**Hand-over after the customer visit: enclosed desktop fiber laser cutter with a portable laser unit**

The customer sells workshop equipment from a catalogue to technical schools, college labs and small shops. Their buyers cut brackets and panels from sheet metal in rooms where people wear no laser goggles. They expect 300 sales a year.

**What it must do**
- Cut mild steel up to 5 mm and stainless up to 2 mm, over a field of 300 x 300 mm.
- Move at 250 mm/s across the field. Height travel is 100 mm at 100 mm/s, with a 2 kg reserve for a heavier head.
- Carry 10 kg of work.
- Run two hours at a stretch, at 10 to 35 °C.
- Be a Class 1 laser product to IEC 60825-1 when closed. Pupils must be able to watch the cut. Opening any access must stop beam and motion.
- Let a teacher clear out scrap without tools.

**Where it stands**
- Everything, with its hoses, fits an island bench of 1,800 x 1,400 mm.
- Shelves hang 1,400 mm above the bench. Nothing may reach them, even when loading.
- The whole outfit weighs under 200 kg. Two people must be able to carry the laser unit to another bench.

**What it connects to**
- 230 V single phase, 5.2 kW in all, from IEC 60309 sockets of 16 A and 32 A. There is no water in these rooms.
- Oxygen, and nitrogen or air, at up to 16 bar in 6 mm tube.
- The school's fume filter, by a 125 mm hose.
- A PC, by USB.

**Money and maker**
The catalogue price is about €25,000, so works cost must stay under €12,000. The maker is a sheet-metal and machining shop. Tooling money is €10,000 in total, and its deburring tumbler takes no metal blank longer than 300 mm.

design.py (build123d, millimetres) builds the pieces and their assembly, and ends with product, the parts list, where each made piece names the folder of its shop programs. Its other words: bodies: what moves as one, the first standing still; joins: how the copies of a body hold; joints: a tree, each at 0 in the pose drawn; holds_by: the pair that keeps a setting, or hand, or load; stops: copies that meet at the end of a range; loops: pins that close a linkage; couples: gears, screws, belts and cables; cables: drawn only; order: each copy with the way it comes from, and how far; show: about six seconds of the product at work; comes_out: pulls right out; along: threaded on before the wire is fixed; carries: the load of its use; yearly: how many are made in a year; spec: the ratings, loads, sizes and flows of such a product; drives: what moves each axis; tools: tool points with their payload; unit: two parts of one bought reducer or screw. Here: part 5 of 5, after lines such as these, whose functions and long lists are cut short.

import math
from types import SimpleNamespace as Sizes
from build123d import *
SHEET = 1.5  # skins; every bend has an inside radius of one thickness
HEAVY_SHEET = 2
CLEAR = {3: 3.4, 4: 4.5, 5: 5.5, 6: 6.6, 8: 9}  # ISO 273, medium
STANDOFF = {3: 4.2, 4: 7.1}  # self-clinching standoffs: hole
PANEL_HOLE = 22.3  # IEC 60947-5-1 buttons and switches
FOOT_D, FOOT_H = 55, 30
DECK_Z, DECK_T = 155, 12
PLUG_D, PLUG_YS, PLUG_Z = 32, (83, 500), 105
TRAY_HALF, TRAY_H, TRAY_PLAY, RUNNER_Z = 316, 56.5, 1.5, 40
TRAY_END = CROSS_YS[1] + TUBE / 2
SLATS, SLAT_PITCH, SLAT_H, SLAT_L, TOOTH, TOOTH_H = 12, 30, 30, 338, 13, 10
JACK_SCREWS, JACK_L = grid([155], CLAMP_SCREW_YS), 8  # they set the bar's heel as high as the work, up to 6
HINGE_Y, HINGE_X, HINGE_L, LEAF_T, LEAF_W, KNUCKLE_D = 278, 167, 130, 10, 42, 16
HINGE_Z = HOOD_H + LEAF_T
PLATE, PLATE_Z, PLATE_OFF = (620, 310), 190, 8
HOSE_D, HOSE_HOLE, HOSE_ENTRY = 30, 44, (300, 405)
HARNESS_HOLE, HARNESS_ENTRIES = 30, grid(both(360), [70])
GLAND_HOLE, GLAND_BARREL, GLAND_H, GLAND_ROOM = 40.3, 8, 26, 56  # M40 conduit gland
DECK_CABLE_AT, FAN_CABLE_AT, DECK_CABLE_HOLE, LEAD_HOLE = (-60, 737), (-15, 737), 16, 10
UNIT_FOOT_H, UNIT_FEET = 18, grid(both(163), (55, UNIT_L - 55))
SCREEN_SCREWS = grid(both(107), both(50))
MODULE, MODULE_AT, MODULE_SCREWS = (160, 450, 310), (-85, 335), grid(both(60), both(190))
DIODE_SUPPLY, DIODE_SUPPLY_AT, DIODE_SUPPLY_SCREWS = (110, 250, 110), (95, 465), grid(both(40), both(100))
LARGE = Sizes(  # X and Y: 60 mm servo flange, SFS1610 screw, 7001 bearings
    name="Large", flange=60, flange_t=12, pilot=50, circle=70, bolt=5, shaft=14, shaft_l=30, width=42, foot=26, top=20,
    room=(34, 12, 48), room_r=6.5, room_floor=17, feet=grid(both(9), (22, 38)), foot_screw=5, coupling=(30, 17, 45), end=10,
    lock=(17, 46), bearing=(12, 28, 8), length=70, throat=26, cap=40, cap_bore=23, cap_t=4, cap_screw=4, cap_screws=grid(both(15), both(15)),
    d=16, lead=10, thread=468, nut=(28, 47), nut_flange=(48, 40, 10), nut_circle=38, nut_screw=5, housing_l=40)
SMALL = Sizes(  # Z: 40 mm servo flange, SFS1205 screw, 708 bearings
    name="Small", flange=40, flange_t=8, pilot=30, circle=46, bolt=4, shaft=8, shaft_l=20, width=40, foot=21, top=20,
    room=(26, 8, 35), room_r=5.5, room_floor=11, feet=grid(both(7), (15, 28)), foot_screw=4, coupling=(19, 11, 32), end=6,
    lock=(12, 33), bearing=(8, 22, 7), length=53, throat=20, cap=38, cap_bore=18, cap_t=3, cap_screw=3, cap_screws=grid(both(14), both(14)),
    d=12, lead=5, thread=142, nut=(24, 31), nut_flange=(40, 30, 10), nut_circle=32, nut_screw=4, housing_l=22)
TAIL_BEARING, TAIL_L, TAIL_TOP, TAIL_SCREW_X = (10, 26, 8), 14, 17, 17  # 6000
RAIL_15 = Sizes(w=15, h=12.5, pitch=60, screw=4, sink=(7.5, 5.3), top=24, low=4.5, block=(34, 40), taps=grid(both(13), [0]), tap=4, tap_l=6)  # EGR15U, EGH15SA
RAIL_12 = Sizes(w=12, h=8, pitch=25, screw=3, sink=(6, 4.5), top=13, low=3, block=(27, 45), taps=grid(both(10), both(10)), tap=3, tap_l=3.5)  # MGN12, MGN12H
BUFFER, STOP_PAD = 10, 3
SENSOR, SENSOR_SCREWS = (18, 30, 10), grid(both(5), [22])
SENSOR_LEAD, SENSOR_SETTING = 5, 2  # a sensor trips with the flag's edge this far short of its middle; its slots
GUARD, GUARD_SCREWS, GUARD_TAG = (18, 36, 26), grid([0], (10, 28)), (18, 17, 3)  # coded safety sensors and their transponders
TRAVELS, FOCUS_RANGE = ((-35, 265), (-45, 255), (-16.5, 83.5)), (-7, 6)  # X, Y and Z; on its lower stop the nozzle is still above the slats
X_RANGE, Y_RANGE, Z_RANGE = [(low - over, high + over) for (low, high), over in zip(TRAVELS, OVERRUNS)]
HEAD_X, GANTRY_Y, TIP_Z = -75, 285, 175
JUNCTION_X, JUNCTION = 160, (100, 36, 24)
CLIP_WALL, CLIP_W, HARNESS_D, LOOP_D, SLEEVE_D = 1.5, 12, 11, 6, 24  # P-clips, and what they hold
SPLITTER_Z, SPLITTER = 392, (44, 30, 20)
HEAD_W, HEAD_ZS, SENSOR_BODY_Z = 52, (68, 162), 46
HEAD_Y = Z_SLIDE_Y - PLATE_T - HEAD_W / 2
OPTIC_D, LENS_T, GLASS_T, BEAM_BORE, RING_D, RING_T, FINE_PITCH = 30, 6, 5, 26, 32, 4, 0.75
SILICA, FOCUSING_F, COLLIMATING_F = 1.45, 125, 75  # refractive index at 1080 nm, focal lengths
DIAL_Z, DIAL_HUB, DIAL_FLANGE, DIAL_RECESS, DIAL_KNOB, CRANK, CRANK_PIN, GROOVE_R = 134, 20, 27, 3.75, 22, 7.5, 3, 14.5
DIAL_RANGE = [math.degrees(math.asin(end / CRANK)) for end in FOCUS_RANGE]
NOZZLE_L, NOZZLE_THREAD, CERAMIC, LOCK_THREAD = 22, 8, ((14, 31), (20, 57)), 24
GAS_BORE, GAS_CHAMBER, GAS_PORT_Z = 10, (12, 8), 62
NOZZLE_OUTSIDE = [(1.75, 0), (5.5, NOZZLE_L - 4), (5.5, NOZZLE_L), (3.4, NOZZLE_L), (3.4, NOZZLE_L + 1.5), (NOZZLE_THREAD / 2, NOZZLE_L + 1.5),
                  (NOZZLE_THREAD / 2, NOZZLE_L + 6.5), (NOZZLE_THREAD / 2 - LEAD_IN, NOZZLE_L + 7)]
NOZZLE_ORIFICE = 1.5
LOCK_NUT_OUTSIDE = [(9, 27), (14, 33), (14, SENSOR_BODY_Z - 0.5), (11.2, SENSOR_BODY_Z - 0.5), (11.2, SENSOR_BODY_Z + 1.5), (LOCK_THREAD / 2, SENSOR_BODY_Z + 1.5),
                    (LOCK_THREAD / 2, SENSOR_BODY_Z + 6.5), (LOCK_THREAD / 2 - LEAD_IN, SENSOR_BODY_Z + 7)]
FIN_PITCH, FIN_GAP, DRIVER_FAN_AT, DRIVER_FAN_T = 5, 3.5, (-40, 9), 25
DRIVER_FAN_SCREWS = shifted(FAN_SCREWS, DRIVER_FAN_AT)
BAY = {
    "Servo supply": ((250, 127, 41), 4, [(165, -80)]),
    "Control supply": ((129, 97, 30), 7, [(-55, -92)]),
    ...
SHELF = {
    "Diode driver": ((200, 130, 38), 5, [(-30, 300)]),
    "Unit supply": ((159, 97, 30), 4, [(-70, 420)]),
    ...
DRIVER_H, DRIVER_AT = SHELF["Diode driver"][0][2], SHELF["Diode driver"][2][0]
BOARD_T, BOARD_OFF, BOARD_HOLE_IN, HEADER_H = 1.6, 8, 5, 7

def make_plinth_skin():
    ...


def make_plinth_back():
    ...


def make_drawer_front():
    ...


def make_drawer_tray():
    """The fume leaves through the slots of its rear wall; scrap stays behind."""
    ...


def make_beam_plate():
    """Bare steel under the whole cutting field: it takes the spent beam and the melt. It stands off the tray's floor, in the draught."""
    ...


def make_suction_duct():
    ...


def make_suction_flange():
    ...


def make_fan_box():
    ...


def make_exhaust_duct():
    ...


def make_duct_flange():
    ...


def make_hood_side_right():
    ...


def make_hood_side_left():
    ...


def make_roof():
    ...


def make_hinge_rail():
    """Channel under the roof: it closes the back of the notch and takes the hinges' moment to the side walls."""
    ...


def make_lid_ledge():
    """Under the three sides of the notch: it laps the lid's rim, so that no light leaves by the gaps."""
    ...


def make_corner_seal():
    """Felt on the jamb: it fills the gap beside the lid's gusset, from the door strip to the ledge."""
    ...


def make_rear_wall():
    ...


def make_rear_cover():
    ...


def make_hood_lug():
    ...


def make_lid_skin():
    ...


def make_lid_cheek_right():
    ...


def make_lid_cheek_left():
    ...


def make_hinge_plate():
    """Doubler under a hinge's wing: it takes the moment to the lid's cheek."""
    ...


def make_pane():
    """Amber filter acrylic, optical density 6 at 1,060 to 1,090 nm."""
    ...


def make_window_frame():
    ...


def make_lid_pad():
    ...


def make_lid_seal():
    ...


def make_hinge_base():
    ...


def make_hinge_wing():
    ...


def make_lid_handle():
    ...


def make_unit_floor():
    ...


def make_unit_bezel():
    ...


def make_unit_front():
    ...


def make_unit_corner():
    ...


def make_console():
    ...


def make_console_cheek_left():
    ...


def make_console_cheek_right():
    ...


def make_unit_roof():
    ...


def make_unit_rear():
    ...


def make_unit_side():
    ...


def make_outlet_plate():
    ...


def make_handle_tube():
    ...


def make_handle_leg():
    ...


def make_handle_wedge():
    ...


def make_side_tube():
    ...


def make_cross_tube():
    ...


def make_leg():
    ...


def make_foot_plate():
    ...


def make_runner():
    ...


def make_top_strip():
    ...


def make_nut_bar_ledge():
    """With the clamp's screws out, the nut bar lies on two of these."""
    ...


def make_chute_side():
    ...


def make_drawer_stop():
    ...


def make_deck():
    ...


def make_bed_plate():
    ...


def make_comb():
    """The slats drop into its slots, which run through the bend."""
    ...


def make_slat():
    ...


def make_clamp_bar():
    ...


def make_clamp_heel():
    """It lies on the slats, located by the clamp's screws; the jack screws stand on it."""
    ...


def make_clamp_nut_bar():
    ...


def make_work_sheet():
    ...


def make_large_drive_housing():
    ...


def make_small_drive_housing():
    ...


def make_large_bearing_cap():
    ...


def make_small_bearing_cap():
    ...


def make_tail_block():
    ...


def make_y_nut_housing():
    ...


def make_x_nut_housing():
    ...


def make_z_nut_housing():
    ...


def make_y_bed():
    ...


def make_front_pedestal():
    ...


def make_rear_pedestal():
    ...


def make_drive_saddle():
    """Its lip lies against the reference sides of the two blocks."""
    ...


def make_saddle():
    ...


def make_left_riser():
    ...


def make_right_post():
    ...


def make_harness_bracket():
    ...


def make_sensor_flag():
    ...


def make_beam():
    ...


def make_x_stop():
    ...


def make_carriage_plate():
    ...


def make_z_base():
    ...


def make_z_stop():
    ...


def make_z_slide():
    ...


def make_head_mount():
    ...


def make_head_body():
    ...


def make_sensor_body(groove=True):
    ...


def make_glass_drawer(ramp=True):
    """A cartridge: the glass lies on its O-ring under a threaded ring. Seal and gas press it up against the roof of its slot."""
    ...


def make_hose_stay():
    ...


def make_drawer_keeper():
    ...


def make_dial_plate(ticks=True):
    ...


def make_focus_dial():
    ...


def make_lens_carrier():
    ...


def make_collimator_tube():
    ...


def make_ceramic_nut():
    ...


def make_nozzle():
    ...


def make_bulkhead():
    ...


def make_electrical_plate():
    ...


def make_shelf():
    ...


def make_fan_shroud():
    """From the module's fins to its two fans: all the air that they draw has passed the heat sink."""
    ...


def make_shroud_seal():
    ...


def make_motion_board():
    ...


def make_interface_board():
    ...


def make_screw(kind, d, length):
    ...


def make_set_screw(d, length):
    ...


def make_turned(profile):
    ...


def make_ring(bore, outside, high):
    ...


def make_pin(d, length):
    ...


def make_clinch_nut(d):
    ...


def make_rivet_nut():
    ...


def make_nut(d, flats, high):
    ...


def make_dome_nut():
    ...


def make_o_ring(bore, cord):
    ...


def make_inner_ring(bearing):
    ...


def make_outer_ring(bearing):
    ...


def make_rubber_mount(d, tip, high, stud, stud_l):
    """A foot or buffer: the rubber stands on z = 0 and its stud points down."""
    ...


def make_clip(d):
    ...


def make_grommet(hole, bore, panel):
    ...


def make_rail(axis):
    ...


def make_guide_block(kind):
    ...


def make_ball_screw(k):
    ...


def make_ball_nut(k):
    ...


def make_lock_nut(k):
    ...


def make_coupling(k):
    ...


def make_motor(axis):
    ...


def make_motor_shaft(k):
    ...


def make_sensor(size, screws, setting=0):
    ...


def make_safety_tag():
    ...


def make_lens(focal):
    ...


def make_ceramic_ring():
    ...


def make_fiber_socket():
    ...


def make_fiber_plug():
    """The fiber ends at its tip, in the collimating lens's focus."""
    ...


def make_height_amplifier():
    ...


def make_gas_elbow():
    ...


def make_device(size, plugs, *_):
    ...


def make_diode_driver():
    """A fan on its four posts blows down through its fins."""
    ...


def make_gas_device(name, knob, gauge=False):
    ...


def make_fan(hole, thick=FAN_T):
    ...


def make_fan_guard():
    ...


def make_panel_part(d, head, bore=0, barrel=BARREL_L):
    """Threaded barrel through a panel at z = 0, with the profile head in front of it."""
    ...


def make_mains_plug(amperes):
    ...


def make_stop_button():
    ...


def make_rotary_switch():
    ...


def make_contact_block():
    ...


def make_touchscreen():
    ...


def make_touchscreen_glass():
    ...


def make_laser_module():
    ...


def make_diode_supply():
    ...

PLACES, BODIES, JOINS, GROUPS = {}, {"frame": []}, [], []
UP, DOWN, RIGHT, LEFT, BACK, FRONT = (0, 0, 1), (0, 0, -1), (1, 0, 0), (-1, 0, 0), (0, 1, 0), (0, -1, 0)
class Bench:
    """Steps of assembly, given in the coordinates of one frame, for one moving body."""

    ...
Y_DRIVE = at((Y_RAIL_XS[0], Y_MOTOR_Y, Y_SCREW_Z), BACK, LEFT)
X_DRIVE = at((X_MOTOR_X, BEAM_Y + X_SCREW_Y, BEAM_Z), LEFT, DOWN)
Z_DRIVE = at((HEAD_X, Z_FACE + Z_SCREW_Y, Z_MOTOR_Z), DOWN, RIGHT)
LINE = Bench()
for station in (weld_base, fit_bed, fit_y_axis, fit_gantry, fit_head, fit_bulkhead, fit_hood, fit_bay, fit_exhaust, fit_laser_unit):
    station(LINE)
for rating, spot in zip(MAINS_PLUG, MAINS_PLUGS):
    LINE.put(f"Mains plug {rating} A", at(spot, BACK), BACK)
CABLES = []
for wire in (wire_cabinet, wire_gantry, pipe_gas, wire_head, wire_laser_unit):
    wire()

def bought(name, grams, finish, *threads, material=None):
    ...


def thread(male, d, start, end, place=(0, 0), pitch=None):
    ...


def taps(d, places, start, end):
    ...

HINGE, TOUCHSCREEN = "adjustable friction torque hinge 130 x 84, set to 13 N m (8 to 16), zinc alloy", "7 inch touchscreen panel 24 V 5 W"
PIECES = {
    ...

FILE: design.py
    "Driver fan": bought("fan 120 x 25, 24 V 7 W", 190, "black plastic"),
    "Fan guard": bought("finger guard for a 120 fan", 80, "zinc steel", material="steel"),
    "Servo supply": bought("enclosed power supply 230 V to 48 V 750 W", 1600, "aluminium"),
    "Control supply": bought("enclosed power supply 230 V to 24 V 100 W", 340, "aluminium"),
    "Unit supply": bought("enclosed power supply 230 V to 24 V 150 W", 480, "aluminium"),
    "Fuse terminal": bought("fuse terminal block 230 V with a 4 A fuse", 40, "grey plastic"),
    "Servo drive": bought("servo drive 48 V, 10 A rated, 30 A peak, step and direction, with 24 V logic input, safe torque off, ready and brake outputs", 380, "#202428 paint"),
    "Height controller": bought("capacitive height controller 24 V 3 W", 200, "#2a4f8f paint"),
    "Safety relay": bought("two-channel safety relay 24 V with manual reset and contactor monitoring", 260, "yellow plastic"),
    "Contactor": bought("two-pole contactor 230 V 25 A, 24 V coil, with mirror contact", 180, "grey plastic"),
    "Mains filter": bought("mains filter 230 V 25 A", 200, "tin"),
    "Gas valve": bought("solenoid gas valve 24 V 5 W, 20 bar, with non-return valve, cleaned for oxygen", 180, "brass"),
    "Gas regulator": bought("gas pressure regulator 0.5 to 16 bar with gauge and relief valve, cleaned for oxygen", 280, "brass"),
    "Pressure switch": bought("gas manifold with two inlets and a pressure switch 24 V", 120, "brass"),
    "Touchscreen": bought(TOUCHSCREEN, 520, "#bfc2c6 plastic", *taps(3, SCREEN_SCREWS, 0, 5.5)),
    "Touchscreen glass": bought(TOUCHSCREEN, 65, "#3e4450 plastic"),
    "Laser module": bought("air-cooled ytterbium fiber laser module, 1200 W at 1080 nm", 23000, "#c8321e paint",
                           *taps(5, MODULE_SCREWS, 0, 12), *taps(5, MODULE_SCREWS, MODULE[2], MODULE[2] - 12), material="aluminium"),
    "Diode supply": bought("fan-cooled power supply 230 V to 100 V 4000 W", 4200, "zinc steel", *taps(5, DIODE_SUPPLY_SCREWS, 0, 12), material="steel"),
    "Diode driver": bought("pump diode driver 100 V 38 A, in a finned case", 1300, "aluminium", *taps(4, DRIVER_FAN_SCREWS, DRIVER_H, DRIVER_H - 12), material="aluminium"),
}
# Made pieces that screw into each other
PIECES["Ceramic nut"]["threads"] = [thread(True, LOCK_THREAD, SENSOR_BODY_Z + 1.5, LOCK_NUT_OUTSIDE[-1][1], pitch=1)]
PIECES["Nozzle"]["threads"] = [thread(True, NOZZLE_THREAD, NOZZLE_L + 1.5, NOZZLE_OUTSIDE[-1][1], pitch=FINE_PITCH)]
PIECES["Sensor body"]["threads"] = [thread(False, LOCK_THREAD, SENSOR_BODY_Z, CERAMIC[1][1] - 2, pitch=1)]


def copies(name, piece):
    return [place * piece for place in PLACES[name]]


if __name__ == "__main__":
    assembly = Compound(children=[
        *copies("Side tube", make_side_tube()),  # Side tube
        *copies("Cross tube", make_cross_tube()),  # Cross tube
        *copies("Leg", make_leg()),  # Leg
        *copies("Foot plate", make_foot_plate()),  # Foot plate
        *copies("Runner", make_runner()),  # Runner
        *copies("Top strip", make_top_strip()),  # Top strip
        *copies("Nut bar ledge", make_nut_bar_ledge()),  # Nut bar ledge
        *copies("Chute side", make_chute_side()),  # Chute side
        *copies("Drawer stop", make_drawer_stop()),  # Drawer stop
        *copies("Clinch nut M3", make_clinch_nut(3)),  # Clinch nut M3
        *copies("Rivet nut M8", make_rivet_nut()),  # Rivet nut M8
        *copies("Safety sensor", make_sensor(GUARD, GUARD_SCREWS)),  # Safety sensor
        *copies("Safety tag", make_safety_tag()),  # Safety tag
        *copies("Deck", make_deck()),  # Deck
        *copies("Plinth skin", make_plinth_skin()),  # Plinth skin
        *copies("Plinth back", make_plinth_back()),  # Plinth back
        *copies("Lead grommet", make_grommet(LEAD_HOLE, 5, SHEET)),  # Lead grommet
        *copies("Blanking grommet", make_grommet(PLUG_D, 0, SHEET)),  # Blanking grommet
        *copies("Cabinet foot", make_rubber_mount(FOOT_D, FOOT_D - 10, FOOT_H, 10, 16)),  # Cabinet foot
        *copies("Bed plate", make_bed_plate()),  # Bed plate
        *copies("Comb", make_comb()),  # Comb
        *copies("Slat", make_slat()),  # Slat
        *copies("Work sheet", make_work_sheet()),  # Work sheet
        *copies("Clamp bar", make_clamp_bar()),  # Clamp bar
        *copies("Clamp heel", make_clamp_heel()),  # Clamp heel
        *copies("Clamp nut bar", make_clamp_nut_bar()),  # Clamp nut bar
        *copies("Jack screw", make_set_screw(5, JACK_L)),  # Jack screw
        *copies("Drawer tray", make_drawer_tray()),  # Drawer tray
        *copies("Drawer front", make_drawer_front()),  # Drawer front
        *copies("Beam plate", make_beam_plate()),  # Beam plate
        *copies("Y bed", make_y_bed()),  # Y bed
        *copies("Y rail", make_rail("Y")),  # Y rail
        *copies("Guide block 15", make_guide_block(RAIL_15)),  # Guide block 15
        *copies("Front pedestal", make_front_pedestal()),  # Front pedestal
        *copies("Buffer", make_rubber_mount(BUFFER, BUFFER, BUFFER, 4, 8)),  # Buffer
        *copies("Rear pedestal", make_rear_pedestal()),  # Rear pedestal
        *copies("Saddle", make_saddle()),  # Saddle
        *copies("Drive saddle", make_drive_saddle()),  # Drive saddle
        *copies("Large drive housing", make_large_drive_housing()),  # Large drive housing
        *copies("Outer ring 7001", make_outer_ring(LARGE.bearing)),  # Outer ring 7001
        *copies("Inner ring 7001", make_inner_ring(LARGE.bearing)),  # Inner ring 7001
        *copies("Large bearing cap", make_large_bearing_cap()),  # Large bearing cap
        *copies("Ball screw 16", make_ball_screw(LARGE)),  # Ball screw 16
        *copies("Ball nut 16", make_ball_nut(LARGE)),  # Ball nut 16
        *copies("Y nut housing", make_y_nut_housing()),  # Y nut housing
        *copies("Outer ring 6000", make_outer_ring(TAIL_BEARING)),  # Outer ring 6000
        *copies("Inner ring 6000", make_inner_ring(TAIL_BEARING)),  # Inner ring 6000
        *copies("Tail block", make_tail_block()),  # Tail block
        *copies("Lock nut M12", make_lock_nut(LARGE)),  # Lock nut M12
        *copies("Coupling 30", make_coupling(LARGE)),  # Coupling 30
        *copies("Y motor shaft", make_motor_shaft(LARGE)),  # Y motor shaft
        *copies("Y motor", make_motor("Y")),  # Y motor
        *copies("Limit sensor", make_sensor(SENSOR, SENSOR_SCREWS, SENSOR_SETTING)),  # Limit sensor
        *copies("Sensor flag", make_sensor_flag()),  # Sensor flag
        *copies("Beam", make_beam()),  # Beam
        *copies("Dowel 6x16", make_pin(6, 16)),  # Dowel 6x16
        *copies("Dowel 6x60", make_pin(6, 60)),  # Dowel 6x60
        *copies("Left riser", make_left_riser()),  # Left riser
        *copies("Right post", make_right_post()),  # Right post
        *copies("Harness bracket", make_harness_bracket()),  # Harness bracket
        *copies("Clinch nut M4", make_clinch_nut(4)),  # Clinch nut M4
        *copies("Cable clip", make_clip(HARNESS_D)),  # Cable clip
        *copies("Lead clip", make_clip(LOOP_D)),  # Lead clip
        *copies("Sleeve clip", make_clip(SLEEVE_D)),  # Sleeve clip
        *copies("X nut housing", make_x_nut_housing()),  # X nut housing
        *copies("X motor shaft", make_motor_shaft(LARGE)),  # X motor shaft
        *copies("X motor", make_motor("X")),  # X motor
        *copies("X rail", make_rail("X")),  # X rail
        *copies("Carriage plate", make_carriage_plate()),  # Carriage plate
        *copies("Z base", make_z_base()),  # Z base
        *copies("Small drive housing", make_small_drive_housing()),  # Small drive housing
        *copies("Outer ring 708", make_outer_ring(SMALL.bearing)),  # Outer ring 708
        *copies("Inner ring 708", make_inner_ring(SMALL.bearing)),  # Inner ring 708
        *copies("Small bearing cap", make_small_bearing_cap()),  # Small bearing cap
        *copies("Ball screw 12", make_ball_screw(SMALL)),  # Ball screw 12
        *copies("Ball nut 12", make_ball_nut(SMALL)),  # Ball nut 12
        *copies("Z nut housing", make_z_nut_housing()),  # Z nut housing
        *copies("Stop pad", make_turned([(0, -STOP_PAD), (3.35, -STOP_PAD), (4, 0), (0, 0)])),  # Stop pad
        *copies("Lock nut M8", make_lock_nut(SMALL)),  # Lock nut M8
        *copies("Coupling 19", make_coupling(SMALL)),  # Coupling 19
        *copies("Z motor shaft", make_motor_shaft(SMALL)),  # Z motor shaft
        *copies("Z motor", make_motor("Z")),  # Z motor
        *copies("Z rail", make_rail("Z")),  # Z rail
        *copies("Guide block 12", make_guide_block(RAIL_12)),  # Guide block 12
        *copies("Z stop", make_z_stop()),  # Z stop
        *copies("Cable splitter", make_device(SPLITTER, 4)),  # Cable splitter
        *copies("Z slide", make_z_slide()),  # Z slide
        *copies("X stop", make_x_stop()),  # X stop
        *copies("Junction box", make_device(JUNCTION, 7)),  # Junction box
        *copies("Head body", make_head_body()),  # Head body
        *copies("Lens carrier", make_lens_carrier()),  # Lens carrier
        *copies("Focusing lens", make_lens(FOCUSING_F)),  # Focusing lens
        *copies("Retaining ring", make_ring(BEAM_BORE + 1, RING_D, RING_T)),  # Retaining ring
        *copies("Focus dial", make_focus_dial()),  # Focus dial
        *copies("Dowel 3x12", make_pin(3, 12)),  # Dowel 3x12
        *copies("Dial O-ring", make_o_ring(22, 2)),  # Dial O-ring
        *copies("Dial plate", make_dial_plate()),  # Dial plate
        *copies("Collimator tube", make_collimator_tube()),  # Collimator tube
        *copies("Collimating lens", make_lens(COLLIMATING_F)),  # Collimating lens
        *copies("Fiber socket", make_fiber_socket()),  # Fiber socket
        *copies("Sensor body", make_sensor_body()),  # Sensor body
        *copies("Dowel 2x6", make_pin(2, 6)),  # Dowel 2x6
        *copies("Ceramic O-ring", make_o_ring(10, 1.5)),  # Ceramic O-ring
        *copies("Ceramic ring", make_ceramic_ring()),  # Ceramic ring
        *copies("Ceramic nut", make_ceramic_nut()),  # Ceramic nut
        *copies("Nozzle", make_nozzle()),  # Nozzle
        *copies("Glass drawer", make_glass_drawer()),  # Glass drawer
        *copies("Protective glass", make_ring(0, OPTIC_D, GLASS_T)),  # Protective glass
        *copies("Glass ring", make_ring(BEAM_BORE, RING_D, RING_T)),  # Glass ring
        *copies("Glass O-ring", make_o_ring(22, 2)),  # Glass O-ring
        *copies("Drawer O-ring", make_o_ring(16, 1.5)),  # Drawer O-ring
        *copies("Drawer keeper", make_drawer_keeper()),  # Drawer keeper
        *copies("Gas elbow", make_gas_elbow()),  # Gas elbow
        *copies("Height amplifier", make_height_amplifier()),  # Height amplifier
        *copies("Head mount", make_head_mount()),  # Head mount
        *copies("Hose stay", make_hose_stay()),  # Hose stay
        *copies("Fiber plug", make_fiber_plug()),  # Fiber plug
        *copies("Bulkhead", make_bulkhead()),  # Bulkhead
        *copies("Standoff M4", make_ring(4, STANDOFF[4], PLATE_OFF)),  # Standoff M4
        *copies("Exhaust fan", make_fan(CLEAR[4])),  # Exhaust fan
        *copies("Fan guard", make_fan_guard()),  # Fan guard
        *copies("Hose grommet", make_grommet(HOSE_HOLE, HOSE_D + 4, SHEET)),  # Hose grommet
        *copies("Harness grommet", make_grommet(HARNESS_HOLE, 24, SHEET)),  # Harness grommet
        *copies("Electrical plate", make_electrical_plate()),  # Electrical plate
        *copies("Standoff M3", make_ring(3, STANDOFF[3], BOARD_OFF + HEAVY_SHEET)),  # Standoff M3
        *copies("Motion board", make_motion_board()),  # Motion board
        *copies("Gas valve", make_gas_device("Gas valve", 22)),  # Gas valve
        *copies("Gas regulator", make_gas_device("Gas regulator", 25, gauge=True)),  # Gas regulator
        *copies("Pressure switch", make_gas_device("Pressure switch", 18)),  # Pressure switch
        *copies("Servo supply", make_device(*BAY["Servo supply"])),  # Servo supply
        *copies("Control supply", make_device(*BAY["Control supply"])),  # Control supply
        *copies("Servo drive", make_device(*BAY["Servo drive"])),  # Servo drive
        *copies("Height controller", make_device(*BAY["Height controller"])),  # Height controller
        *copies("Safety relay", make_device(*BAY["Safety relay"])),  # Safety relay
        *copies("Contactor", make_device(*BAY["Contactor"])),  # Contactor
        *copies("Mains filter", make_device(*BAY["Mains filter"])),  # Mains filter
        *copies("Harness terminal", make_device(*BAY["Harness terminal"])),  # Harness terminal
        *copies("Earth lug", make_ring(5.3, 10, 1)),  # Earth lug
        *copies("Toothed washer M5", make_ring(5.3, 10, 0.6)),  # Toothed washer M5
        *copies("Roof", make_roof()),  # Roof
        *copies("Hinge rail", make_hinge_rail()),  # Hinge rail
        *copies("Hood side left", make_hood_side_left()),  # Hood side left
        *copies("Hood side right", make_hood_side_right()),  # Hood side right
        *copies("Rear wall", make_rear_wall()),  # Rear wall
        *copies("Hood lug", make_hood_lug()),  # Hood lug
        *copies("Lid ledge", make_lid_ledge()),  # Lid ledge
        *copies("Corner seal", make_corner_seal()),  # Corner seal
        *copies("Stud M5x12", make_turned([(0, 0), (2.5, 0), (2.5, 11.4), (1.9, 12), (0, 12)])),  # Stud M5x12
        *copies("Nut M5", make_nut(5, 8, 4.7)),  # Nut M5
        *copies("Cord gland", make_panel_part(20, [(13, 0), (13, 4), (12, 5), (12, 20), (9, 26)], 12)),  # Cord gland
        *copies("Gland nut", make_nut(20, 26, 5)),  # Gland nut
        *copies("USB socket", make_panel_part(22, [(14, 0), (14, 3), (12, 5)], 12)),  # USB socket
        *copies("Socket nut", make_nut(22, 27, 4)),  # Socket nut
        *copies("Reset button", make_panel_part(22, [(14.5, 0), (14.5, 8), (11, 8), (11, 11)])),  # Reset button
        *copies("Contact block", make_contact_block()),  # Contact block
        *copies("Breaker 10 A", make_panel_part(22, [(14.5, 0), (14.5, 6), (9, 6), (9, 16)])),  # Breaker 10 A
        *copies("Conduit gland", make_panel_part(40, [(25, 0), (25, 6), (23, 7), (23, 22), (18, GLAND_H)], HOSE_D + 1, GLAND_BARREL)),  # Conduit gland
        *copies("Gland ring", make_ring(40, 48, 4)),  # Gland ring
        *copies("Lid skin", make_lid_skin()),  # Lid skin
        *copies("Lid cheek right", make_lid_cheek_right()),  # Lid cheek right
        *copies("Hinge plate", make_hinge_plate()),  # Hinge plate

        *copies("Lid cheek left", make_lid_cheek_left()),  # Lid cheek left
        *copies("Pane", make_pane()),  # Pane
        *copies("Window frame", make_window_frame()),  # Window frame
        *copies("Dome nut M5", make_dome_nut()),  # Dome nut M5
        *copies("Lid handle", make_lid_handle()),  # Lid handle
        *copies("Washer M6", make_ring(6.4, 12, 1.6)),  # Washer M6
        *copies("Lid pad", make_lid_pad()),  # Lid pad
        *copies("Lid seal", make_lid_seal()),  # Lid seal
        *copies("Hinge base", make_hinge_base()),  # Hinge base
        *copies("Hinge wing", make_hinge_wing()),  # Hinge wing
        *copies("Suction duct", make_suction_duct()),  # Suction duct
        *copies("Suction flange", make_suction_flange()),  # Suction flange
        *copies("Fan box", make_fan_box()),  # Fan box
        *copies("Exhaust duct", make_exhaust_duct()),  # Exhaust duct
        *copies("Duct flange", make_duct_flange()),  # Duct flange
        *copies("Rear cover", make_rear_cover()),  # Rear cover
        *copies("Unit floor", make_unit_floor()),  # Unit floor
        *copies("Clinch nut M6", make_clinch_nut(6)),  # Clinch nut M6
        *copies("Unit bezel", make_unit_bezel()),  # Unit bezel
        *copies("Unit front", make_unit_front()),  # Unit front
        *copies("Unit corner", make_unit_corner()),  # Unit corner
        *copies("Unit rear", make_unit_rear()),  # Unit rear
        *copies("Unit roof", make_unit_roof()),  # Unit roof
        *copies("Console", make_console()),  # Console
        *copies("Console cheek left", make_console_cheek_left()),  # Console cheek left
        *copies("Console cheek right", make_console_cheek_right()),  # Console cheek right
        *copies("Handle leg", make_handle_leg()),  # Handle leg
        *copies("Handle tube", make_handle_tube()),  # Handle tube
        *copies("Unit foot", make_rubber_mount(30, 28, UNIT_FOOT_H, 6, 10)),  # Unit foot
        *copies("Handle wedge", make_handle_wedge()),  # Handle wedge
        *copies("Touchscreen", make_touchscreen()),  # Touchscreen
        *copies("Touchscreen glass", make_touchscreen_glass()),  # Touchscreen glass
        *copies("Stop legend", make_ring(PANEL_HOLE, 56, 1)),  # Stop legend
        *copies("Stop button", make_stop_button()),  # Stop button
        *copies("Rotary switch", make_rotary_switch()),  # Rotary switch
        *copies("Outlet plate", make_outlet_plate()),  # Outlet plate
        *copies("Breaker 25 A", make_panel_part(22, [(14.5, 0), (14.5, 6), (9, 6), (9, 16)])),  # Breaker 25 A
        *copies("Cooling fan", make_fan(4)),  # Cooling fan
        *copies("Case fan", make_fan(4)),  # Case fan
        *copies("Fan shroud", make_fan_shroud()),  # Fan shroud
        *copies("Shroud seal", make_shroud_seal()),  # Shroud seal
        *copies("Laser module", make_laser_module()),  # Laser module
        *copies("Shelf", make_shelf()),  # Shelf
        *copies("Interface board", make_interface_board()),  # Interface board
        *copies("Diode driver", make_diode_driver()),  # Diode driver
        *copies("Unit supply", make_device(*SHELF["Unit supply"])),  # Unit supply
        *copies("Fuse terminal", make_device(*SHELF["Fuse terminal"])),  # Fuse terminal
        *copies("Driver fan", make_fan(CLEAR[4], DRIVER_FAN_T)),  # Driver fan
        *copies("Diode supply", make_diode_supply()),  # Diode supply
        *copies("Unit side", make_unit_side()),  # Unit side
        *copies("Mains plug 16 A", make_mains_plug(16)),  # Mains plug 16 A
        *copies("Mains plug 32 A", make_mains_plug(32)),  # Mains plug 32 A
        *copies("Button screw M3x6", make_screw("Button", 3, 6)),  # Button screw M3x6
        *copies("Button screw M3x8", make_screw("Button", 3, 8)),  # Button screw M3x8
        *copies("Button screw M3x10", make_screw("Button", 3, 10)),  # Button screw M3x10
        *copies("Button screw M4x8", make_screw("Button", 4, 8)),  # Button screw M4x8
        *copies("Button screw M4x10", make_screw("Button", 4, 10)),  # Button screw M4x10
        *copies("Button screw M4x35", make_screw("Button", 4, 35)),  # Button screw M4x35
        *copies("Button screw M5x10", make_screw("Button", 5, 10)),  # Button screw M5x10
        *copies("Button screw M5x12", make_screw("Button", 5, 12)),  # Button screw M5x12
        *copies("Button screw M6x45", make_screw("Button", 6, 45)),  # Button screw M6x45
        *copies("Cap screw M3x8", make_screw("Cap", 3, 8)),  # Cap screw M3x8
        *copies("Cap screw M3x10", make_screw("Cap", 3, 10)),  # Cap screw M3x10
        *copies("Cap screw M3x16", make_screw("Cap", 3, 16)),  # Cap screw M3x16
        *copies("Cap screw M3x25", make_screw("Cap", 3, 25)),  # Cap screw M3x25
        *copies("Cap screw M3x35", make_screw("Cap", 3, 35)),  # Cap screw M3x35
        *copies("Cap screw M4x8", make_screw("Cap", 4, 8)),  # Cap screw M4x8
        *copies("Cap screw M4x10", make_screw("Cap", 4, 10)),  # Cap screw M4x10
        *copies("Cap screw M4x12", make_screw("Cap", 4, 12)),  # Cap screw M4x12
        *copies("Cap screw M4x14", make_screw("Cap", 4, 14)),  # Cap screw M4x14
        *copies("Cap screw M4x16", make_screw("Cap", 4, 16)),  # Cap screw M4x16
        *copies("Cap screw M4x20", make_screw("Cap", 4, 20)),  # Cap screw M4x20
        *copies("Cap screw M4x40", make_screw("Cap", 4, 40)),  # Cap screw M4x40
        *copies("Cap screw M4x50", make_screw("Cap", 4, 50)),  # Cap screw M4x50
        *copies("Cap screw M4x55", make_screw("Cap", 4, 55)),  # Cap screw M4x55
        *copies("Cap screw M4x80", make_screw("Cap", 4, 80)),  # Cap screw M4x80
        *copies("Cap screw M5x14", make_screw("Cap", 5, 14)),  # Cap screw M5x14
        *copies("Cap screw M5x16", make_screw("Cap", 5, 16)),  # Cap screw M5x16
        *copies("Cap screw M5x20", make_screw("Cap", 5, 20)),  # Cap screw M5x20
        *copies("Cap screw M5x40", make_screw("Cap", 5, 40)),  # Cap screw M5x40
        *copies("Cap screw M5x65", make_screw("Cap", 5, 65)),  # Cap screw M5x65
        *copies("Cap screw M6x12", make_screw("Cap", 6, 12)),  # Cap screw M6x12
        *copies("Cap screw M8x20", make_screw("Cap", 8, 20)),  # Cap screw M8x20
        *copies("Cap screw M8x45", make_screw("Cap", 8, 45)),  # Cap screw M8x45
        *copies("Cap screw M8x100", make_screw("Cap", 8, 100)),  # Cap screw M8x100
    ])


def screw_axis(axis, base, moves, drive, way, span):
    """The slide, and the hinge of the rotor that drives it."""
    start, along = Bench(drive).point((0, 0, LARGE.lock[1])), Bench(drive).vector(UP)
    return [{"name": axis, "type": "slide", "on": base, "moves": moves, "at": start, "axis": way, "range": span},
            {"name": f"{axis} rotor", "type": "hinge", "on": base, "moves": f"{axis} rotor", "at": start, "axis": along}]


def servo(axis, k, torque, speed):
    """Thrust from the motor's torque through the screw at 90% efficiency; peak is three times rated."""
    thrust = round(0.9 * 2 * math.pi * torque / k.lead * 1000)
    return {"joint": axis, "by": [f"{axis} motor-1", f"{axis} motor shaft-1"], "rated": thrust, "peak": 3 * thrust, "speed": speed, "brake": axis == "Z"}


DIAL_AT = [HEAD_X, HEAD_Y - HEAD_W / 2, TIP_Z + DIAL_Z]
product = {
    "name": "Enclosed desktop fiber laser cutter",
    "yearly": 300,
    "pieces": PIECES,
    "bodies": BODIES,
    "joins": JOINS,
    "joints": [
        *screw_axis("Y", "frame", "gantry", Y_DRIVE, BACK, Y_RANGE),
        *screw_axis("X", "gantry", "carriage", X_DRIVE, RIGHT, X_RANGE),
        *screw_axis("Z", "carriage", "head", Z_DRIVE, UP, Z_RANGE),
        {"name": "focus dial", "type": "hinge", "on": "head", "moves": "dial", "at": DIAL_AT, "axis": FRONT, "range": DIAL_RANGE, "holds_by": ["Dial O-ring-1", "Focus dial-1"]},
        {"name": "focus", "type": "slide", "on": "head", "moves": "lens", "at": [HEAD_X, HEAD_Y, TIP_Z + DIAL_Z], "axis": UP, "range": FOCUS_RANGE},
        {"name": "lid", "type": "hinge", "on": "frame", "moves": "lid", "at": [0, HINGE_Y, DECK_Z + HINGE_Z], "axis": RIGHT, "range": [0, 180], "holds_by": ["Hinge base-1", "Hinge wing-1"]},
        {"name": "drawer", "type": "slide", "on": "frame", "moves": "drawer", "at": [0, 0, RUNNER_Z], "axis": FRONT, "range": [0, TRAY_END], "comes_out": True},
    ],
    "stops": [
        {"joint": "Y", "at": Y_RANGE[0], "between": ["Guide block 15-1", "Buffer-1"]},
        {"joint": "Y", "at": Y_RANGE[1], "between": ["Guide block 15-2", "Buffer-2"]},
        {"joint": "X", "at": X_RANGE[0], "between": ["Carriage plate-1", "Buffer-3"]},
        {"joint": "X", "at": X_RANGE[1], "between": ["Carriage plate-1", "Buffer-4"]},
        {"joint": "Z", "at": Z_RANGE[0], "between": ["Guide block 12-1", "Stop pad-2"]},
        {"joint": "Z", "at": Z_RANGE[1], "between": ["Stop pad-1", "Small bearing cap-1"]},
        {"joint": "focus dial", "at": DIAL_RANGE[0], "between": ["Lens carrier-1", "Head body-1"]},
        {"joint": "focus dial", "at": DIAL_RANGE[1], "between": ["Lens carrier-1", "Collimator tube-1"]},
        {"joint": "lid", "at": 0, "between": ["Hinge wing-1", "Hinge base-1"]},
        {"joint": "lid", "at": 180, "between": ["Lid pad-1", "Hood side left-1"]},
        {"joint": "lid", "at": 180, "between": ["Lid pad-2", "Hood side right-1"]},
        {"joint": "drawer", "at": 0, "between": ["Drawer tray-1", "Drawer stop-1"]},
    ],
    "loops": [{"type": "slot", "between": ["lens", "dial"], "at": [HEAD_X + CRANK, HEAD_Y - GROOVE_R - 1, TIP_Z + DIAL_Z], "axis": FRONT, "along": RIGHT}],
    "couples": [
        {"follows": "Y rotor", "drive": "Y", "ratio": -360 / LARGE.lead, "between": ["Ball screw 16-1", "Ball nut 16-1"], "unit": True},
        {"follows": "X rotor", "drive": "X", "ratio": 360 / LARGE.lead, "between": ["Ball screw 16-2", "Ball nut 16-2"], "unit": True},
        {"follows": "Z rotor", "drive": "Z", "ratio": 360 / SMALL.lead, "between": ["Ball screw 12-1", "Ball nut 12-1"], "unit": True},
    ],
    # The ranges run from buffer to buffer; the controller uses 300 x 300 x 100 of them.
    "drives": [servo("Y", LARGE, 1.27, 250), servo("X", LARGE, 0.64, 250), servo("Z", SMALL, 0.32, 100)],
    "tools": [{"on": "Nozzle-1", "at": [HEAD_X, HEAD_Y, TIP_Z], "payload_kg": 2}],  # the nozzle carries nothing; this is the Z slide's reserve for a heavier head
    # Supply rails
    #   cabinet, 230 V 5 A: cord, 10 A breaker, filter; earth to its own stud on the rear wall, and from a second stud to rear cover and deck
    #   48 V 15.6 A: servo supply, behind the cabinet's contactor
    #   24 V 4.2 A: control supply, for the motion board (5 V from its converter), the drives' logic and brake, safety relay and height controller
    #   laser unit, 230 V 18 A: cord, 25 A breaker, filter, upper rotary switch; earth to its own stud on the rear panel, and from a second stud to both side covers
    #   100 V 38 A: diode supply, behind the unit's two contactors in series, through the diode driver to the module's pumps
    #   24 V 6.3 A: unit supply, behind a 4 A fuse, for the module's two fans and the interface board with touchscreen, case fan and driver fan
    # Loads and inputs
    #   Y motor (10 A) and encoder: third servo drive, by two leads along the left Y bed
    #   X motor (6 A) and encoder: first drive, by the gantry's harness and the junction box
    #   Z motor (3 A), encoder and brake: second drive, by harness, junction box, carriage loop and splitter
    #   limit sensors: the board's Y low, Y high and XZ limits (harness)
    #   gas valves and pressure switch, by their gland and the left Y bed: the board's Valve 1, Valve 2 and Pressure; exhaust fan: its Fan output
    #   nozzle gap: ceramic ring, amplifier, umbilical, height controller, the board's Height input
    #   ready outputs of the three drives, the height controller and the laser: in series to the board's gate on the beam
    #   laser power and gate: the board's Laser plug, umbilical, the interface board's optocouplers; lower rotary switch and fiber interlock: in series with that gate
    #   stop button (umbilical), lid and drawer sensors: safety relay, which drops the three contactors and the drives' torque;
    #     the reset button acts only when all three mirror contacts have closed
    "cables": CABLES,
    "order": GROUPS + LINE.steps,
    "show": [
        {"move": {"Z": 60}, "seconds": 0.7},
        {"move": {"X": 240, "Y": 200}, "seconds": 1.2},
        {"move": {"X": 130, "Y": 240}, "seconds": 0.6},
        {"move": {"Z": -15}, "seconds": 0.8},
        {"move": {"X": -20}, "seconds": 0.9, "steady": True},
        {"move": {"Y": -42}, "seconds": 1.4, "steady": True},
        {"move": {"X": 130}, "seconds": 0.9, "steady": True},
        {"move": {"Z": 0}, "seconds": 0.3},
        {"move": {"X": 0, "Y": 0}, "seconds": 0.7},
        {"move": {"lid": 180}, "seconds": 1.2},
        {"move": {"lid": 0}, "seconds": 1.2},
    ],
    "carries": [{"on": [f"Slat-{k + 1}" for k in range(SLATS)], "newtons": 100}],
    "spec": {
        "grams": 178000,
        "volts": 230,
        "watts": 5200,
        "flows": [{"of": "air", "bar": 16, "in": [HEAD_X - HEAD_W / 4, HEAD_Y, TIP_Z + GAS_PORT_Z], "out": [HEAD_X, HEAD_Y, TIP_Z + 1], "bore": NOZZLE_ORIFICE}],  # or oxygen or nitrogen; only the head's passage
    },
}
